People who train at home own loose weight plates, a few kettlebells and one or two bars, and these end up on the floor. They need one free-standing storage rack for all of them. It stands in a spare room or garage, indoors but sometimes damp, and must not mark the floor. Owners push plates on carelessly and seldom load evenly. The rack ships flat, and one person puts it together with two spanners.

We plan 20,000 a year. The maker is a mid-sized firm in steel household and sports goods. It has machining, welding, a press shop, tube and sheet work, and painting and coating. Outside suppliers do castings, turned parts, wire goods, plastics, rubber, plating and standard fasteners.

| Need | Target or limit |
|---|---|
| Plates | Six places, 50 kg each, centred halfway along the place |
| Plate sizes | Bore 26 to 31 mm; up to 280 mm across anywhere and 350 mm at the lowest places; stacks up to 135 mm thick |
| Kettlebells | Two groups of 30 kg, each with at least 330 x 90 mm to stand on |
| Bars | Two, 25 to 30 mm in diameter, stored on end |
| Strength | No yielding at 1.5 times these loads, with any mix of full and empty places |
| Stability | Any one plate place or kettlebell group full, the rest empty: stays up on a 5° slope |
| Overall size | At most 650 wide, 550 deep, 1,100 mm high |
| Mass, empty | At most 14 kg |
| Longest packed piece | 1,050 mm |
| Factory cost, packed | 32 euros |

## Design

**What uneven loading does**

Fully loaded, the rack carries 300 kg of plates and 60 kg of kettlebells. The post carries the plates mostly in compression; the cross tube bends, to 79 MPa. The hard cases are uneven: every plate on one side, or one high place full and the rest empty. These set the joints and the feet.

**One post, pegs front and rear**

Six places on one face, 280 mm apart, would put the top one at least 1,540 mm up, against a limit of 1,100. Three levels with pegs to front and rear fit. A frame with two posts would spread the load, but a second post adds 2.2 kg and takes the rack to about 14.3 kg. I use one post of 40 x 40 x 2 tube, 925 long, which packs in one piece.

The pegs sit 265, 615 and 925 above the floor. A 350 plate on the lowest peg clears the base. The next gap, 350, takes that plate's radius plus that of a 280 plate (315). The top gap of 310 takes two 280 plates.

**Feet beyond the peg tips**

The base is an H: a cross tube under the post and a base tube at each side. A plus-shaped base would put an arm under the lowest plates and leave no side rail for kettlebells. The pegs reach 200 from the post's axis with their plugs, and the rubber soles reach 248, so no load on a peg falls outside the feet.

Kettlebells go outside the base tubes. Between them they would stand under the lowest plates, which come down to 87 above the floor. Each shelf deck is level with the top of its base tube, so a kettlebell stands on both: 107 from the tube's inner face to the lip, over a length of 374. The lip rises 13 above the deck.

**Flanged pegs instead of through bars**

A 25 bar passed through the post needs little welding, but its holes take about half the post's bending stiffness. M10 holes take about a fifth. So each peg is welded to a flange, and opposed flanges share two bolts, which saves six bolts with their nuts and washers.

The peg is 25 x 2.5 tube, 174 long. A 20 thick rubber ring at its root leaves 154 for plates. With 490 N centred 97 from the flange, the root sees 47.5 N m; on 906 mm³ that is 52 MPa.

The flange works harder. The moment at the post's face is 490 x 101 = 49.5 N m. If the flange pivots at the peg's lower edge, the upper bolt pulls 49.5 / 0.0455 = 1.09 kN. That bends the 4 mm plate at the peg's upper edge with 22 N m, about 209 MPa. At 1.5 times the load this is 314 MPa, so the flange is S355; S235 would yield.

**Holding the post up**

Three full pegs on one side put 3 x 490 x 0.121 = 178 N m into the post's foot. At a bolt hole the post has about 2,840 mm³, which gives 63 MPa. Strength would allow S235, but the bolts squeeze hollow walls, so I take S355. A 3 mm wall in the post and base tubes would add 2 kg and exceed the mass limit.

Two support plates, 4 thick, join post and cross tube at front and rear, with two bolts into each tube. The post pivots on its front edge, so the rear plate pulls (178 - 29) / 0.042 = 3.5 kN. Two bolts at 10 kN each, with friction of 0.15, hold 3 kN. Two pegs on one side need 2.4 kN and hold; three let the joint settle onto its bolts. The holes are therefore a close 10.5.

**Bars between the plates**

The bars stand in the plane of the post, where the plates in front and behind miss them. Each foot drops through an oval of 68 x 32 in the top wall of the cross tube and stands on the bottom wall. The top leans into a fork 825 above the floor. A 30 bar set upright at the oval's outer end just clears the fork's tips, then swings in. The recess lies closer to the post than the oval does, so the bar leans inward by about 1.3 to 4.4° and its weight keeps it there.

A light knock, or a floor that slopes more than the bar leans, would free a bar from an open fork. So a rubber loop, 6 wide and 3 thick, goes round the fork's two fingers, outside the bar; a gate that springs shut would add two moving parts. A steel bar of 30, 2.2 m long, weighs 120 N, and upright on a 5° slope it pushes outward at the fork with 120 x sin 5° x 1.1 / 0.81 = 14 N. Pushed out by 10, the loop is stretched by 24% and pulls with about 15 N, at a modulus of 3.5 MPa; its four half strands then hold the bar with 4 x 15 x 10 / 25 = 24 N. Notches 1.5 deep keep the loop from sliding off the fingers. To free the bar, the owner slips the loop off the front finger and leaves it hanging on the rear one.

A holder let into a notch would weaken the post below the top pegs. Mine is a folded box that slides down over the whole post, and one bolt draws it tight.

**The cross tube where the ovals open it**

With all pegs full, bending at the ovals is 1,470 x 125 = 184 N m on about 2,330 mm³, or 79 MPa. One-sided loading twists each half with 89 N m, which the side walls carry by bending in their own planes: about 102 MPa, plus 39 from the weight. The ovals' ends raise this locally, so this tube has a 3 mm wall and is S355. End plates, 40 x 96 x 4, are welded on and take two bolts each. The bolts are 72 apart, so the washers stay 6 from the tube and clear the 3 mm fillets.

**Processes for 20,000 a year**

- **Tubes:** sawn; the square ones are drilled in a jig, one drill passing both walls. The ovals are milled.
- **Flat parts:** flanges, end plates, support plates, shelves and the holder are pierced and blanked in dies, which pay at this number. Flanges and end plates share one strip. The shelves get two bends; the holder is folded round a mandrel.
- **Rubber:** foot caps are injection moulded in hard EPDM and need draft and even walls. Rings are compression moulded in natural rubber. Loops are sliced from soft EPDM hose of 36 bore, as EPDM ages well when kept stretched.
- **Finish:** steel is powder coated, about 0.08 mm, after welding. The middle holes in flanges and end plates drain the tubes.

**One bolt size**

I buy nineteen M10 bolts, fifteen 65 long and four 60, with washers and nylon lock nuts, and plastic plugs for the post and pegs. The bolts pass through plain holes with no sleeves, which saves cost but limits tightening: 20 N m under the 4 mm plates, 8 N m at the holder and the outer shelf bolts, beyond the nuts' own drag.

The rings stand 5 proud of the peg bolts' tips and 3 proud of the holder bolt's tip, so a plate pushed on squarely meets rubber first.

**Order of assembly**

The factory welds and coats the pegs and cross tube, then fits caps and plugs. The owner bolts the base tubes and shelves to the cross tube, stands the post on it and bolts on the support plates. The holder must go on before the top pegs, and then takes its two loops. Then come the pegs in opposed pairs, and the rings. Tighten from the base upward on a level floor.

**Check against the brief**

- **Plate places:** missed; six pegs, 25.2 across when coated, with 154 free and the clearances above, suit the sizes, but until the pegs rise only friction keeps plates on them.
- **Kettlebells:** met; 374 x about 100 of flat standing area each, against 330 x 90.
- **Bars:** met; the openings are just under 32 when coated, for bars of up to 30, and a loop closes each fork.
- **Strength:** to be tested, above all at the ends of the ovals, where the local stress is higher than these hand sums show. At 1.5 times load the flange reaches 314 of 355 MPa and the cross tube about 210 of 355. A shelf with its whole load at the lip, spread over 100 mm, reaches about 216 of 235 at a bolt hole.
- **Stability:** met, against 5°. With 50 kg at the very tip of a top peg, the joint centre of mass is 159 forward, 89 inside the sole's edge and below 925: at least 5.5°. One full shelf, even with its load centred at the lip's inner face, brings it 207 sideways, 22 inside the edge and below 230: at least 5.4°. Safety against a careless push or pull, for which the brief gives no figure, is missed until the bracket below is settled.
- **Size:** met as drawn; 588 of 650 wide, 497 of 550 deep, 979 of 1,100 high.
- **Mass:** met as drawn, at about 12.1 of 14 kg; the bracket, not yet weighed, has 1.9 kg left.
- **Longest piece:** met; 927 of 1,050, with its plug.
- **Floor marks:** to be tested; only the rubber feet touch the floor, but rubber can stain a pale one. If it does, the caps need a non-staining compound.
- **Cost:** not costed; every piece, the bracket and the packing must be priced against the 32 euros before release. Shared bolts, shared strip, plain holes and stamped parts serve it.
- **Damp:** not shown. The steel is powder coated, but little coat reaches the insides of the tubes, and no plating is named for the fasteners. They must be ordered zinc plated, and a coated sample tested for rust.
- **Packing and assembly:** it ships flat, as no loose piece is over 56 thick. Two 16 mm spanners fit every bolt but don't show 20 or 8 N m, so the leaflet must give turns instead, still to be worked out. Assembly by one person is to be tried.

Weak spots, all but the last still open:

- With one top peg full and the rest empty, a forward pull of about 100 N there tips the rack (609 N x 150 / 925). Empty, it tips at a push of only 32 N (119 N x 248 / 925), as when a first plate goes on. Heavy plates belong lowest, spread evenly. Feet at the 550 limit would raise that pull only to 117 N (609 x 177 / 925), so the post needs a stiff bracket to a wall beside one shelf, where both rows of pegs stay free. Its strength, its way past the bar and its cost are to be worked out, and as the brief asks for a free-standing rack and two spanners, while a wall takes a drill, the buyer must first agree to it.
- Three full pegs on one side can make the post lean, by an estimated 1.5°, still to be tested.
- A fork is open while its loop is off, and then a light knock, or a floor that slopes more than the bar leans, can free the bar, so the leaflet must tell the owner to hold it until the loop is back. How hard a knock the loop withstands is to be tested.
- Two long bars with their feet at the outer ends of the ovals meet about 1.4 m above the floor, so their feet must be set further in, which the leaflet must show.
- Only weight and friction keep plates on the pegs. The pegs must rise toward their tips by more than they dip with one side full, which the lean test will show, and their flanges must fit only one way up. The plates then tip toward the bars and the upper bolts' tips, a clearance still to be checked.
- With the rings on, the peg bolts take an open spanner but no socket.

I have yet to draw the bracket and the rising pegs; the model below lacks both, and I won't release it without them.

design.py (build123d, millimetres) builds the pieces and their assembly, and ends with product, the parts list, where each made piece names the folder of its shop programs. Its other words: joins: how the copies of a body hold; order: each copy with the way it comes from, and how far; carries: the load of its use; yearly: how many are made in a year; spec: the ratings, loads, sizes and flows of such a product.

FILE: design.py
"""Bolt-together rack for weight plates, kettlebells and two bars."""
from build123d import *


# Square precision steel tube
TUBE = 40
WALL = 2
TUBE_R = 2  # stock tube has round corners, and rounder ones with a thicker wall
HALF = TUBE / 2

# M10 through bolts: ISO 4017, with ISO 7089 washers and ISO 7040 nuts
# Tightened to 20 N m; to 8 N m at the holder and the ends of the shelves, where no thick plate spreads the clamp
BOLT_D, HEX_AF, HEAD_H = 10, 16, 6.4
HOLE = 10.5  # ISO 273 fine: the shanks stop the upright leaning once a joint slips
LONG_BOLT, SHORT_BOLT = 65, 60
WASHER_D, WASHER_BORE, WASHER_T = 20, 10.5, 2
NUT_H, COLLAR_D, COLLAR_H = 8.4, 15, 3

# Flange of a peg
FLANGE_L, FLANGE_R, FLANGE_PITCH = 90, 5, 66
FLANGE_T = 4  # on the stout side, for 50 kg a peg

# End plate of the cross tube, from the same strip
END_PITCH = 72  # the washers lie 6 from the tube, clear of its fillet welds
END_L = 96  # long enough for weld and washer side by side

# Base
BASE_Z = 32  # floor to the axes of the base tubes and the cross tube
BASE_TOP = BASE_Z + HALF
BASE_L = 466  # along the axis; the ends are mitred, so that steel runs on under the caps' noses
OUTER_PITCH = 280
INNER_BOLTS = (-END_PITCH / 2, END_PITCH / 2)
OUTER_BOLTS = (-OUTER_PITCH / 2, OUTER_PITCH / 2)
BASE_HOLES = sorted(INNER_BOLTS + OUTER_BOLTS)
CROSS_L = 360
CROSS_WALL = 3  # pegs loaded on one side twist this tube where the ovals open it
CROSS_PITCH = 66
CROSS_BOLTS = (-CROSS_PITCH / 2, CROSS_PITCH / 2)
BAR_SEAT = 32  # the width of the ovals and forks, for standard bars of 25 to 30
OVAL_L, OVAL_X = 68, 97
BASE_X = CROSS_L / 2 + FLANGE_T + HALF

# Shelf
SHELF_L, SHELF_W, SHELF_T = 374, 70, 3
LIP_H, LIP_R = 16, 8
LEG_DROP, LEG_R = 15, 5  # the leg ends this far under its bolts
BEND_R = 3

# Support plate: heights from the axis of the cross tube
SUPPORT_W = 100
SUPPORT_T = 4  # on the stout side, to pass the bolts' clamp to the tubes' side walls
SUPPORT_FOOT, SUPPORT_NECK, SUPPORT_TOP = -15, 33, 98
SUPPORT_R, NECK_R = 8, 15
STEM_BOLTS = (33, 80)
SUPPORT_SIDE = [(SUPPORT_W / 2, SUPPORT_FOOT, SUPPORT_R), (SUPPORT_W / 2, HALF, SUPPORT_R), (HALF, SUPPORT_NECK, NECK_R), (HALF, SUPPORT_TOP, SUPPORT_R)]
SUPPORT_OUTLINE = SUPPORT_SIDE + [(-x, z, r) for x, z, r in reversed(SUPPORT_SIDE)]
SUPPORT_HOLES = [(x, 0) for x in CROSS_BOLTS] + [(0, z) for z in STEM_BOLTS]

# Upright: heights from the floor
UPRIGHT_L = 925
PEG_LEVELS = (265, 615, 925)
HOLDER_Z = 825
PEG_BOLTS = [level + side * FLANGE_PITCH / 2 for level in PEG_LEVELS for side in (-1, 1)]
UPRIGHT_HOLES = [BASE_Z + z for z in STEM_BOLTS] + PEG_BOLTS + [HOLDER_Z]

# Bar holder: a slit box, folded from one blank, that slides down the upright and is drawn shut by its bolt
HOLDER_L, FORK_X, FINGER_R = 194, 60, 5
HOLDER_T, HOLDER_R = 2, 2  # sheet and inside radius; its walls stand proud of the upright
HOLDER_PLAY, SLIT = 0.8, 1  # behind the upright, and between bottom and front wall, until the bolt is tight
HOLDER_FRONT, HOLDER_REAR = HALF + HOLDER_T, HALF + HOLDER_PLAY + HOLDER_T
WINDOW_W = TUBE + 1  # for the upright, with room for tolerance and powder coat
TONGUE_GAP = 11  # the rear wall ends in two tongues, which the nut's washer clamps on the upright
RELIEF_W, RELIEF_DEEP = 2, 6  # where the bends end
CORNER_R = 1  # the die wants round corners

# Rubber loop round both fingers of a fork, outside the bar
LOOP_X, LOOP_W, LOOP_T = 84, 6, 3
LOOP_GRIP = 0.05  # a side, as fitted: the stretched loop presses on the fingers
NOTCH_W, NOTCH_DEEP = 9, 1.5  # in the edges of the fingers, so that the loop can't slide off

# Peg, for standard plates with a bore of 26 to 31
PEG_D = 25
PEG_L = 174
PEG_WALL = 2.5
RING_D, RING_R = 45, 3
RING_T = 20  # thick enough to stand 5 proud of the peg bolts' tips, for a stroke of 3 under a plate
RING_BORE = PEG_D - 1  # stretched onto the peg
WELD_RELIEF = 3.5

# Foot cap
CAP_W, CAP_H, CAP_FOOT_L, CAP_R, NOSE_LEAN = 48, 56, 59, 3, 24
SOLE_H, SOLE_RIM = 7, 1.5
DRAFT = 1  # the mould wants draft
SOCKET_W, SOCKET_L = TUBE - 0.8, 45  # grips the 40 tube
MOUTH_W, LEAD_IN, LEAD_ANGLE = TUBE + 1.2, 5, 15
POCKET_W, POCKET_L, POCKET_H, POCKET_R, RIB_T = 15, 11, 8, 2, 5
POCKETS_Y = 27  # from the mouth: the tube's side walls and its end stand on solid rubber
CAP_Y = BASE_L / 2 - SOCKET_L

# Flat-headed plugs for the upright and the pegs
PLUG_HEAD = 2
PLUG_DEEP, PLUG_SKIN, PLUG_RIB, PLUG_RIBS = 8, 1.6, 1, 3  # the top plug ends 6 above the highest bolt
PLUG_GRIP = 0.05  # a side, as fitted: the ribs are sold larger and fold back to the bore


def square_tube(length, plane, wall=WALL):
    """A length of tube, centred on the plane and square to it."""
    with BuildPart() as tube:
        with BuildSketch(plane):
            RectangleRounded(TUBE, TUBE, TUBE_R)
            Rectangle(TUBE - 2 * wall, TUBE - 2 * wall, mode=Mode.SUBTRACT)
        extrude(amount=length / 2, both=True)
    return tube.part


def rounded_polygon(corners):
    """A face from its corners, anticlockwise: x, y and radius."""
    with BuildSketch() as outline:
        Polygon(*[(x, y) for x, y, r in corners], align=None)
        for x, y, r in corners:
            if r:
                fillet(outline.vertices().sort_by_distance((x, y, 0))[0], r)
    return outline.sketch


def slope(y, z):
    """A plane through y, z that leans as the nose of a front foot cap does, and faces the rear."""
    return Plane((0, y, z), x_dir=(1, 0, 0), z_dir=Vector(0, 1, 0).rotate(Axis.X, -NOSE_LEAN))


def make_base_tube():
    with BuildPart() as tube:
        add(square_tube(BASE_L + TUBE, Plane.XZ))
        split(bisect_by=slope(-BASE_L / 2, 0))
        add(tube.part, rotation=(0, 0, 180), mode=Mode.INTERSECT)  # the same mitre at the rear
        with Locations(*[Plane.YZ.shift_origin((0, y, 0)) for y in BASE_HOLES]):
            Hole(HOLE / 2)
    return tube.part


def make_cross_tube():
    with BuildPart() as tube:
        add(square_tube(CROSS_L, Plane.YZ, CROSS_WALL))
        with BuildSketch(Plane.XY.offset(HALF)):  # the bars stand in these
            with GridLocations(2 * OVAL_X, 0, 2, 1):
                SlotOverall(OVAL_L, BAR_SEAT)
        extrude(amount=-CROSS_WALL, mode=Mode.SUBTRACT)
        with Locations(*[Plane.XZ.shift_origin((x, 0, 0)) for x in CROSS_BOLTS]):
            Hole(HOLE / 2)
    return tube.part


def make_upright():
    with BuildPart() as tube:
        add(square_tube(UPRIGHT_L, Plane.XY.offset(UPRIGHT_L / 2)))
        with Locations(*[Plane.XZ.shift_origin((0, 0, z - BASE_TOP)) for z in UPRIGHT_HOLES]):
            Hole(HOLE / 2)
    return tube.part


def make_bar_holder():
    end, inside, rear, outer_r = HOLDER_L / 2, HALF - HOLDER_T, HALF + HOLDER_PLAY, HOLDER_R + HOLDER_T
    front = Plane.XZ.offset(HALF)
    with BuildPart() as holder:
        with BuildSketch(Plane.YZ):  # front, top, rear and bottom wall
            add(rounded_polygon([
                (-HOLDER_FRONT, -HALF, 0), (-HALF, -HALF, 0), (-HALF, inside, HOLDER_R), (rear, inside, HOLDER_R), (rear, -inside, HOLDER_R),
                (SLIT - HALF, -inside, 0), (SLIT - HALF, -HALF, 0), (HOLDER_REAR, -HALF, outer_r), (HOLDER_REAR, HALF, outer_r), (-HOLDER_FRONT, HALF, outer_r)]))
        extrude(amount=end, both=True)
        with BuildSketch():  # a fork at each end, through top and bottom wall
            with GridLocations(HOLDER_L, 0, 2, 1):
                SlotCenterToCenter(2 * (end - FORK_X), BAR_SEAT)
        extrude(amount=HALF, both=True, mode=Mode.SUBTRACT)
        for side in (1, -1):  # the front fingers lie high, the rear ones low
            with BuildSketch(Plane.XZ):
                with Locations((-end, -side * HALF), (end, -side * HALF)):
                    RectangleRounded(2 * (end - FORK_X), TUBE, FINGER_R)
            extrude(amount=side * HOLDER_REAR, mode=Mode.SUBTRACT)
        tips = holder.edges().filter_by(Axis.Y).filter_by_position(Axis.Z, -1, 1).group_by(Axis.X)
        fillet(tips[0] + tips[-1], FINGER_R)
        with BuildSketch(front):  # windows for the upright, and the gap between the tongues
            with GridLocations(0, TUBE, 1, 2):
                RectangleRounded(WINDOW_W, 2 * RELIEF_DEEP, CORNER_R)
            Rectangle(TONGUE_GAP, TUBE)
        extrude(amount=-HALF - HOLDER_REAR, mode=Mode.SUBTRACT)
        with BuildSketch(front):  # across the upright the front wall stays flat, between two reliefs
            Rectangle(WINDOW_W, TUBE)
        extrude(amount=HOLDER_T)
        with BuildSketch(front):
            with Locations((0, HALF)), GridLocations(WINDOW_W - RELIEF_W, 0, 2, 1):
                SlotOverall(2 * RELIEF_DEEP, RELIEF_W, rotation=90)
            Circle(HOLE / 2)
        extrude(amount=HOLDER_T, mode=Mode.SUBTRACT)
        corners = holder.edges().filter_by(lambda e: abs(e.length - HOLDER_T) < 0.01)
        fillet(corners.filter_by(Axis.Z) + corners.filter_by(Axis.Y).filter_by(lambda e: abs(e.center().Y) > HALF), CORNER_R)
        for plane, across in ((Plane.XY, BAR_SEAT), (Plane.XZ, 0)):  # notches for the loops
            with BuildSketch(plane):
                with GridLocations(2 * LOOP_X, 0, 2, 1):
                    RectangleRounded(NOTCH_W, across + 2 * NOTCH_DEEP, CORNER_R)
            extrude(amount=TUBE, both=True, mode=Mode.SUBTRACT)
    return holder.part


def make_bar_loop():
    """A slice of hose, drawn as fitted: stretched round the high front finger and the low rear one."""
    edge, outer_r = BAR_SEAT / 2 + NOTCH_DEEP, HOLDER_R + HOLDER_T - LOOP_GRIP
    front, rear, top = HOLDER_FRONT - LOOP_GRIP, HOLDER_REAR - LOOP_GRIP, HALF - LOOP_GRIP
    corners = [
        (-front, NOTCH_DEEP, 0), (edge, -top, 0), (rear, -top, outer_r),
        (rear, -NOTCH_DEEP, 0), (-edge, top, 0), (-front, top, outer_r)]
    with BuildPart() as loop:
        with BuildSketch(Plane.YZ):
            add(rounded_polygon(corners))
            offset(amount=LOOP_T)
            add(rounded_polygon(corners), mode=Mode.SUBTRACT)
        extrude(amount=LOOP_W / 2, both=True)
    return loop.part


def bolt_plate(length, pitch):
    with BuildPart() as plate:
        with BuildSketch():
            RectangleRounded(TUBE, length, FLANGE_R)
            with GridLocations(0, pitch / 2, 1, 3):  # the middle hole drains the welded tube
                Circle(HOLE / 2, mode=Mode.SUBTRACT)
        extrude(amount=FLANGE_T)
    return plate.part


def make_flange():
    return bolt_plate(FLANGE_L, FLANGE_PITCH)


def make_end_plate():
    return bolt_plate(END_L, END_PITCH)


def make_peg():
    with BuildPart() as peg:
        with BuildSketch():
            Circle(PEG_D / 2)
            Circle(PEG_D / 2 - PEG_WALL, mode=Mode.SUBTRACT)
        extrude(amount=PEG_L)
    return peg.part


def make_rubber_ring():
    with BuildPart() as ring:
        with BuildSketch():
            Circle(RING_D / 2)
            Circle(RING_BORE / 2, mode=Mode.SUBTRACT)
        extrude(amount=RING_T)
        fillet(ring.edges().group_by(Axis.Z)[-1].sort_by(SortBy.LENGTH)[-1], RING_R)
        chamfer(ring.edges().group_by(Axis.Z)[0].sort_by(SortBy.LENGTH)[0], WELD_RELIEF)
    return ring.part


def make_support_plate():
    with BuildPart() as plate:
        with BuildSketch():
            add(rounded_polygon(SUPPORT_OUTLINE))
            with Locations(*SUPPORT_HOLES):
                Circle(HOLE / 2, mode=Mode.SUBTRACT)
        extrude(amount=SUPPORT_T)
    return plate.part


def make_shelf():
    """The leg lies on x = 0 with its holes at z = 0; the deck is level with the top of the base tube."""
    under, outer_r = HALF - SHELF_T, BEND_R + SHELF_T
    with BuildPart() as shelf:
        with BuildSketch(Plane.XZ):
            add(rounded_polygon([
                (0, -LEG_DROP, 0), (SHELF_T, -LEG_DROP, 0), (SHELF_T, under, BEND_R), (SHELF_W, under, outer_r),
                (SHELF_W, under + LIP_H, 0), (SHELF_W - SHELF_T, under + LIP_H, 0), (SHELF_W - SHELF_T, HALF, BEND_R), (0, HALF, outer_r)]))
        extrude(amount=SHELF_L / 2, both=True)
        fillet(shelf.edges().filter_by(Axis.X).group_by(Axis.Z)[-1], LIP_R)
        fillet(shelf.edges().filter_by(Axis.X).group_by(Axis.Z)[0], LEG_R)
        with BuildSketch(Plane.YZ):
            with Locations(*[(y, 0) for y in BASE_HOLES]):
                Circle(HOLE / 2)
        extrude(amount=SHELF_T, mode=Mode.SUBTRACT)
    return shelf.part


MOUTH = Plane.XZ.shift_origin((0, 0, BASE_Z))


def cap_body():
    """The outside of the foot cap: its mouth at y = 0, its nose toward -y."""
    with BuildPart() as body:
        with BuildSketch():
            Rectangle(CAP_W, 2 * CAP_FOOT_L, align=(Align.CENTER, Align.MAX))
        extrude(amount=CAP_H, taper=DRAFT)
        split(bisect_by=slope(-CAP_FOOT_L, SOLE_H))
        fillet(body.edges().filter_by(lambda e: e.center().Z > 1), CAP_R)
        split(bisect_by=Plane.XY.offset(SOLE_H))
        with BuildSketch():
            RectangleRounded(CAP_W + 2 * SOLE_RIM, CAP_FOOT_L + SOLE_RIM, CAP_R, align=(Align.CENTER, Align.MAX))
        extrude(amount=SOLE_H, taper=DRAFT)
    return body.part


def cap_socket():
    """The socket stretches over the tube, whose mitred end stops behind the nose."""
    with BuildPart() as socket:
        with BuildSketch(MOUTH):
            RectangleRounded(SOCKET_W, SOCKET_W, TUBE_R)
        extrude(amount=CAP_FOOT_L)
        with BuildSketch(MOUTH):
            RectangleRounded(MOUTH_W, MOUTH_W, TUBE_R)
        extrude(amount=LEAD_IN, taper=LEAD_ANGLE)
        split(bisect_by=slope(-SOCKET_L, BASE_Z))
    return socket.part


def cap_pockets():
    """The sole is cored from below, between ribs."""
    with BuildPart() as pockets:
        with BuildSketch():
            with Locations((0, -POCKETS_Y)), GridLocations(POCKET_W + RIB_T, POCKET_L + RIB_T, 2, 3):
                RectangleRounded(POCKET_W, POCKET_L, POCKET_R)
        extrude(amount=POCKET_H, taper=DRAFT)
    return pockets.part


def make_foot_cap():
    with BuildPart() as cap:
        add(cap_body())
        add(cap_socket(), mode=Mode.SUBTRACT)
        add(cap_pockets(), mode=Mode.SUBTRACT)
    return cap.part


def make_plug(outline, wall):
    """A ribbed plug for a tube of this wall; outline(inset) gives the tube's outside, set in."""
    with BuildPart() as plug:
        with BuildSketch():
            add(outline(0))
        extrude(amount=PLUG_HEAD)
        fillet(plug.edges().group_by(Axis.Z)[-1], PLUG_HEAD / 2)
        with BuildSketch():
            add(outline(wall + PLUG_RIB))
        extrude(amount=-PLUG_DEEP)
        with BuildSketch(*[Plane.XY.offset(-PLUG_DEEP * (k + 1) / (PLUG_RIBS + 1)) for k in range(PLUG_RIBS)]):
            add(outline(wall - PLUG_GRIP))
        extrude(amount=-PLUG_RIB)
        with BuildSketch():
            add(outline(wall + PLUG_RIB + PLUG_SKIN))
        extrude(amount=-PLUG_DEEP, mode=Mode.SUBTRACT)
    return plug.part


def make_top_plug():
    return make_plug(lambda inset: RectangleRounded(TUBE - 2 * inset, TUBE - 2 * inset, TUBE_R, mode=Mode.PRIVATE), WALL)


def make_peg_plug():
    return make_plug(lambda inset: Circle(PEG_D / 2 - inset, mode=Mode.PRIVATE), PEG_WALL)


def hexagon(height):
    """A hexagon with its corners turned off at 30 degrees."""
    with BuildPart() as part:
        with BuildSketch():
            RegularPolygon(HEX_AF / 2, 6, major_radius=False)
        extrude(amount=height)
        with BuildSketch():
            Circle(HEX_AF / 2 + height * 3 ** 0.5)
        extrude(amount=height, taper=60, mode=Mode.INTERSECT)
    return part.part


def make_bolt(length):
    with BuildPart() as bolt:
        add(hexagon(HEAD_H))
        Cylinder(BOLT_D / 2, length, align=(Align.CENTER, Align.CENTER, Align.MAX))
        chamfer(bolt.edges().sort_by(Axis.Z)[0], 0.6)
    return bolt.part


def make_washer():
    with BuildPart() as washer:
        with BuildSketch():
            Circle(WASHER_D / 2)
            Circle(WASHER_BORE / 2, mode=Mode.SUBTRACT)
        extrude(amount=WASHER_T)
    return washer.part


def make_lock_nut():
    with BuildPart() as nut:
        add(hexagon(NUT_H))
        Cylinder(COLLAR_D / 2, NUT_H + COLLAR_H, align=(Align.CENTER, Align.CENTER, Align.MIN))
        fillet(nut.edges().sort_by(Axis.Z)[-1], 1)
        Hole(BOLT_D / 2)
    return nut.part


# Places. FRONT has its z toward the viewer, SIDE toward the right; the other half is turned about the upright.
FRONT, SIDE = Rot(90, 0, 0), Plane.YZ.location
HALVES = (Rot(0, 0, 0), Rot(0, 0, 180))
peg_seats = [half * Pos(0, -HALF, z) * FRONT for z in PEG_LEVELS for half in HALVES]

# Each bolted joint: the face under the head's washer, and all that the bolt clamps
leg_x = BASE_X + HALF + SHELF_T
support_joints = [(Pos(x, -HALF - SUPPORT_T, BASE_Z + z) * FRONT, TUBE + 2 * SUPPORT_T) for x, z in SUPPORT_HOLES]
peg_joints = [(Pos(0, -HALF - FLANGE_T, z) * FRONT, TUBE + 2 * FLANGE_T) for z in PEG_BOLTS]
inner_joints = [(half * Pos(leg_x, y, BASE_Z) * SIDE, SHELF_T + TUBE + FLANGE_T) for half in HALVES for y in INNER_BOLTS]
outer_joints = [(half * Pos(leg_x, y, BASE_Z) * SIDE, SHELF_T + TUBE) for half in HALVES for y in OUTER_BOLTS]
holder_joints = [(Pos(0, -HOLDER_FRONT, HOLDER_Z) * FRONT, HOLDER_FRONT + HOLDER_REAR)]
long_joints, short_joints = support_joints + peg_joints + inner_joints + holder_joints, outer_joints
bolted = long_joints + short_joints

if __name__ == "__main__":
    base_tube, flange, shelf, foot_cap = make_base_tube(), make_flange(), make_shelf(), make_foot_cap()
    support_plate, peg, peg_plug, rubber_ring = make_support_plate(), make_peg(), make_peg_plug(), make_rubber_ring()
    end_plate, washer, lock_nut = make_end_plate(), make_washer(), make_lock_nut()
    bar_loop = make_bar_loop()
    long_bolt, short_bolt = make_bolt(LONG_BOLT), make_bolt(SHORT_BOLT)
    assembly = Compound(children=[
        Pos(0, 0, BASE_Z) * make_cross_tube(),  # Cross tube-1
        *[half * Pos(CROSS_L / 2, 0, BASE_Z) * SIDE * Rot(0, 0, 90) * end_plate for half in HALVES],  # End plate
        *[half * Pos(BASE_X, 0, BASE_Z) * base_tube for half in HALVES],  # Base tube
        *[half * Pos(BASE_X, 0, 0) * end * Pos(0, -CAP_Y, 0) * foot_cap for half in HALVES for end in HALVES],  # Foot cap
        *[half * Pos(BASE_X + HALF, 0, BASE_Z) * shelf for half in HALVES],  # Shelf
        Pos(0, 0, BASE_TOP) * make_upright(),  # Upright-1
        Pos(0, 0, BASE_TOP + UPRIGHT_L) * make_top_plug(),  # Top plug-1
        *[half * Pos(0, -HALF, BASE_Z) * FRONT * support_plate for half in HALVES],  # Support plate
        Pos(0, 0, HOLDER_Z) * make_bar_holder(),  # Bar holder-1
        *[Pos(x, 0, HOLDER_Z) * bar_loop for x in (LOOP_X, -LOOP_X)],  # Bar loop
        *[seat * flange for seat in peg_seats],  # Flange
        *[seat * Pos(0, 0, FLANGE_T) * peg for seat in peg_seats],  # Peg
        *[seat * Pos(0, 0, FLANGE_T + PEG_L) * peg_plug for seat in peg_seats],  # Peg plug
        *[seat * Pos(0, 0, FLANGE_T) * rubber_ring for seat in peg_seats],  # Rubber ring
        *[face * Pos(0, 0, WASHER_T) * long_bolt for face, grip in long_joints],  # Long bolt
        *[face * Pos(0, 0, WASHER_T) * short_bolt for face, grip in short_joints],  # Short bolt
        *[face * washer for face, grip in bolted],  # Washer
        *[face * Pos(0, 0, -grip - WASHER_T) * washer for face, grip in bolted],  # Washer
        *[face * Pos(0, 0, -grip - WASHER_T) * Rot(180, 0, 0) * lock_nut for face, grip in bolted],  # Lock nut
    ])


def copies(name, numbers):
    return [f"{name}-{n}" for n in numbers]


def put(names, way, travel):
    return {"put": names, "from": way, "travel": travel}

def bolting(joints, way):
    """Washers and bolts go in from this way, washers and nuts from the other."""
    back, numbers = [-v for v in way], [n for n, joint in enumerate(bolted, 1) if any(joint is j for j in joints)]
    bolts = copies("Long bolt", range(1, len(long_joints) + 1)) + copies("Short bolt", range(1, len(short_joints) + 1))
    return [put(copies("Washer", numbers), way, 10), put([bolts[n - 1] for n in numbers], way, 80),
            put(copies("Washer", [n + len(bolted) for n in numbers]), back, 25), put(copies("Lock nut", numbers), back, 20)]


UP, RIGHT, LEFT, FORE, AFT = [0, 0, 1], [1, 0, 0], [-1, 0, 0], [0, -1, 0], [0, 1, 0]
PEGS = range(1, len(peg_seats) + 1)
PEG_WAY = {n: FORE if n % 2 else AFT for n in PEGS}
PEG_LOAD, SHELF_LOAD = 490, 295  # 50 kg and 30 kg
STEEL = {"material": "mild steel S235", "finish": "light grey paint"}  # a powder coat
LOADED_STEEL = {**STEEL, "material": "structural steel S355"}
product = {
    "name": "Weight plate, kettlebell and bar rack",
    "yearly": 20000,
    "pieces": {
        "Base tube": {"folder": "base_tube", **STEEL},
        "Cross tube": {"folder": "cross_tube", **LOADED_STEEL},
        "Upright": {"folder": "upright", **LOADED_STEEL},
        "Bar holder": {"folder": "bar_holder", **STEEL},
        "Flange": {"folder": "flange", **LOADED_STEEL},
        "End plate": {"folder": "end_plate", **LOADED_STEEL},
        "Peg": {"folder": "peg", **LOADED_STEEL},
        "Support plate": {"folder": "support_plate", **STEEL},
        "Shelf": {"folder": "shelf", **STEEL},
        "Foot cap": {"folder": "foot_cap", "material": "rubber EPDM", "finish": "dark grey rubber"},  # 90 Shore A
        "Rubber ring": {"folder": "rubber_ring", "material": "rubber NR", "finish": "black rubber"},
        "Bar loop": {"folder": "bar_loop", "material": "rubber EPDM", "finish": "dark grey rubber"},  # 60 Shore A
        "Top plug": {"bought": "flat-head ribbed plug for tube 40 x 40 x 2", "material": "polyethylene", "finish": "dark grey plastic", "grams": 6},
        "Peg plug": {"bought": "flat-head ribbed plug for tube dia. 25 x 2.5", "material": "polyethylene", "finish": "dark grey plastic", "grams": 2},
        "Long bolt": {"bought": f"ISO4017 M10x{LONG_BOLT}"},
        "Short bolt": {"bought": f"ISO4017 M10x{SHORT_BOLT}"},
        "Washer": {"bought": "ISO7089 M10"},
        "Lock nut": {"bought": "ISO7040 M10"},
    },
    "joins": [
        *[[f"End plate-{n}", "Cross tube-1", "weld"] for n in (1, 2)],  # MIG: fillets of 3 down both sides, flush seams above and below; not drawn
        *[[f"Peg-{n}", f"Flange-{n}", "weld"] for n in PEGS],  # MIG fillet of 2.5 all round; the bead is not drawn
        *[[f"{name}-{n}", f"Peg-{n}", "press"] for name in ("Rubber ring", "Peg plug") for n in PEGS],
        *[[f"Foot cap-{n}", f"Base tube-{(n + 1) // 2}", "press"] for n in (1, 2, 3, 4)],
        ["Top plug-1", "Upright-1", "press"],
        *[[f"Bar loop-{n}", "Bar holder-1", "press"] for n in (1, 2)],
    ],

    "order": [
        *[{"group": f"peg {n}", "steps": [{"put": [f"Flange-{n}"]}, put([f"Peg-{n}"], PEG_WAY[n], 20), put([f"Peg plug-{n}"], PEG_WAY[n], 20)]} for n in PEGS],
        {"put": ["Cross tube-1"]}, put(["End plate-1"], RIGHT, 20), put(["End plate-2"], LEFT, 20),
        {"group": "right foot", "steps": [{"put": ["Base tube-1"]}, put(["Foot cap-1"], FORE, 60), put(["Foot cap-2"], AFT, 60)]},
        put(["@right foot"], RIGHT, 40), put(["Shelf-1"], RIGHT, 40), *bolting(inner_joints[:2] + outer_joints[:2], RIGHT),
        {"group": "left foot", "steps": [{"put": ["Base tube-2"]}, put(["Foot cap-3"], AFT, 60), put(["Foot cap-4"], FORE, 60)]},
        put(["@left foot"], LEFT, 40), put(["Shelf-2"], LEFT, 40), *bolting(inner_joints[2:] + outer_joints[2:], LEFT),
        put(["Upright-1"], UP, 40), put(["Top plug-1"], UP, 20),
        put(["Support plate-1"], FORE, 30), put(["Support plate-2"], AFT, 30), *bolting(support_joints, FORE),
        put(["Bar holder-1"], UP, 190), *bolting(holder_joints, FORE),
        put(["Bar loop-1"], RIGHT, 30), put(["Bar loop-2"], LEFT, 30),
        *[step for n in PEGS[::2] for step in (put([f"@peg {n}"], FORE, 30), put([f"@peg {n + 1}"], AFT, 30), *bolting(peg_joints[n - 1:n + 1], FORE))],
        put(copies("Rubber ring", PEGS[::2]), FORE, 190), put(copies("Rubber ring", PEGS[1::2]), AFT, 190),
    ],
    "carries": [*[{"on": [f"Shelf-{n}"], "newtons": SHELF_LOAD} for n in (1, 2)], *[{"on": [f"Peg-{n}"], "newtons": PEG_LOAD} for n in reversed(PEGS)]],
    "spec": {"size": [590, 495, 980], "grams": 12100},
}
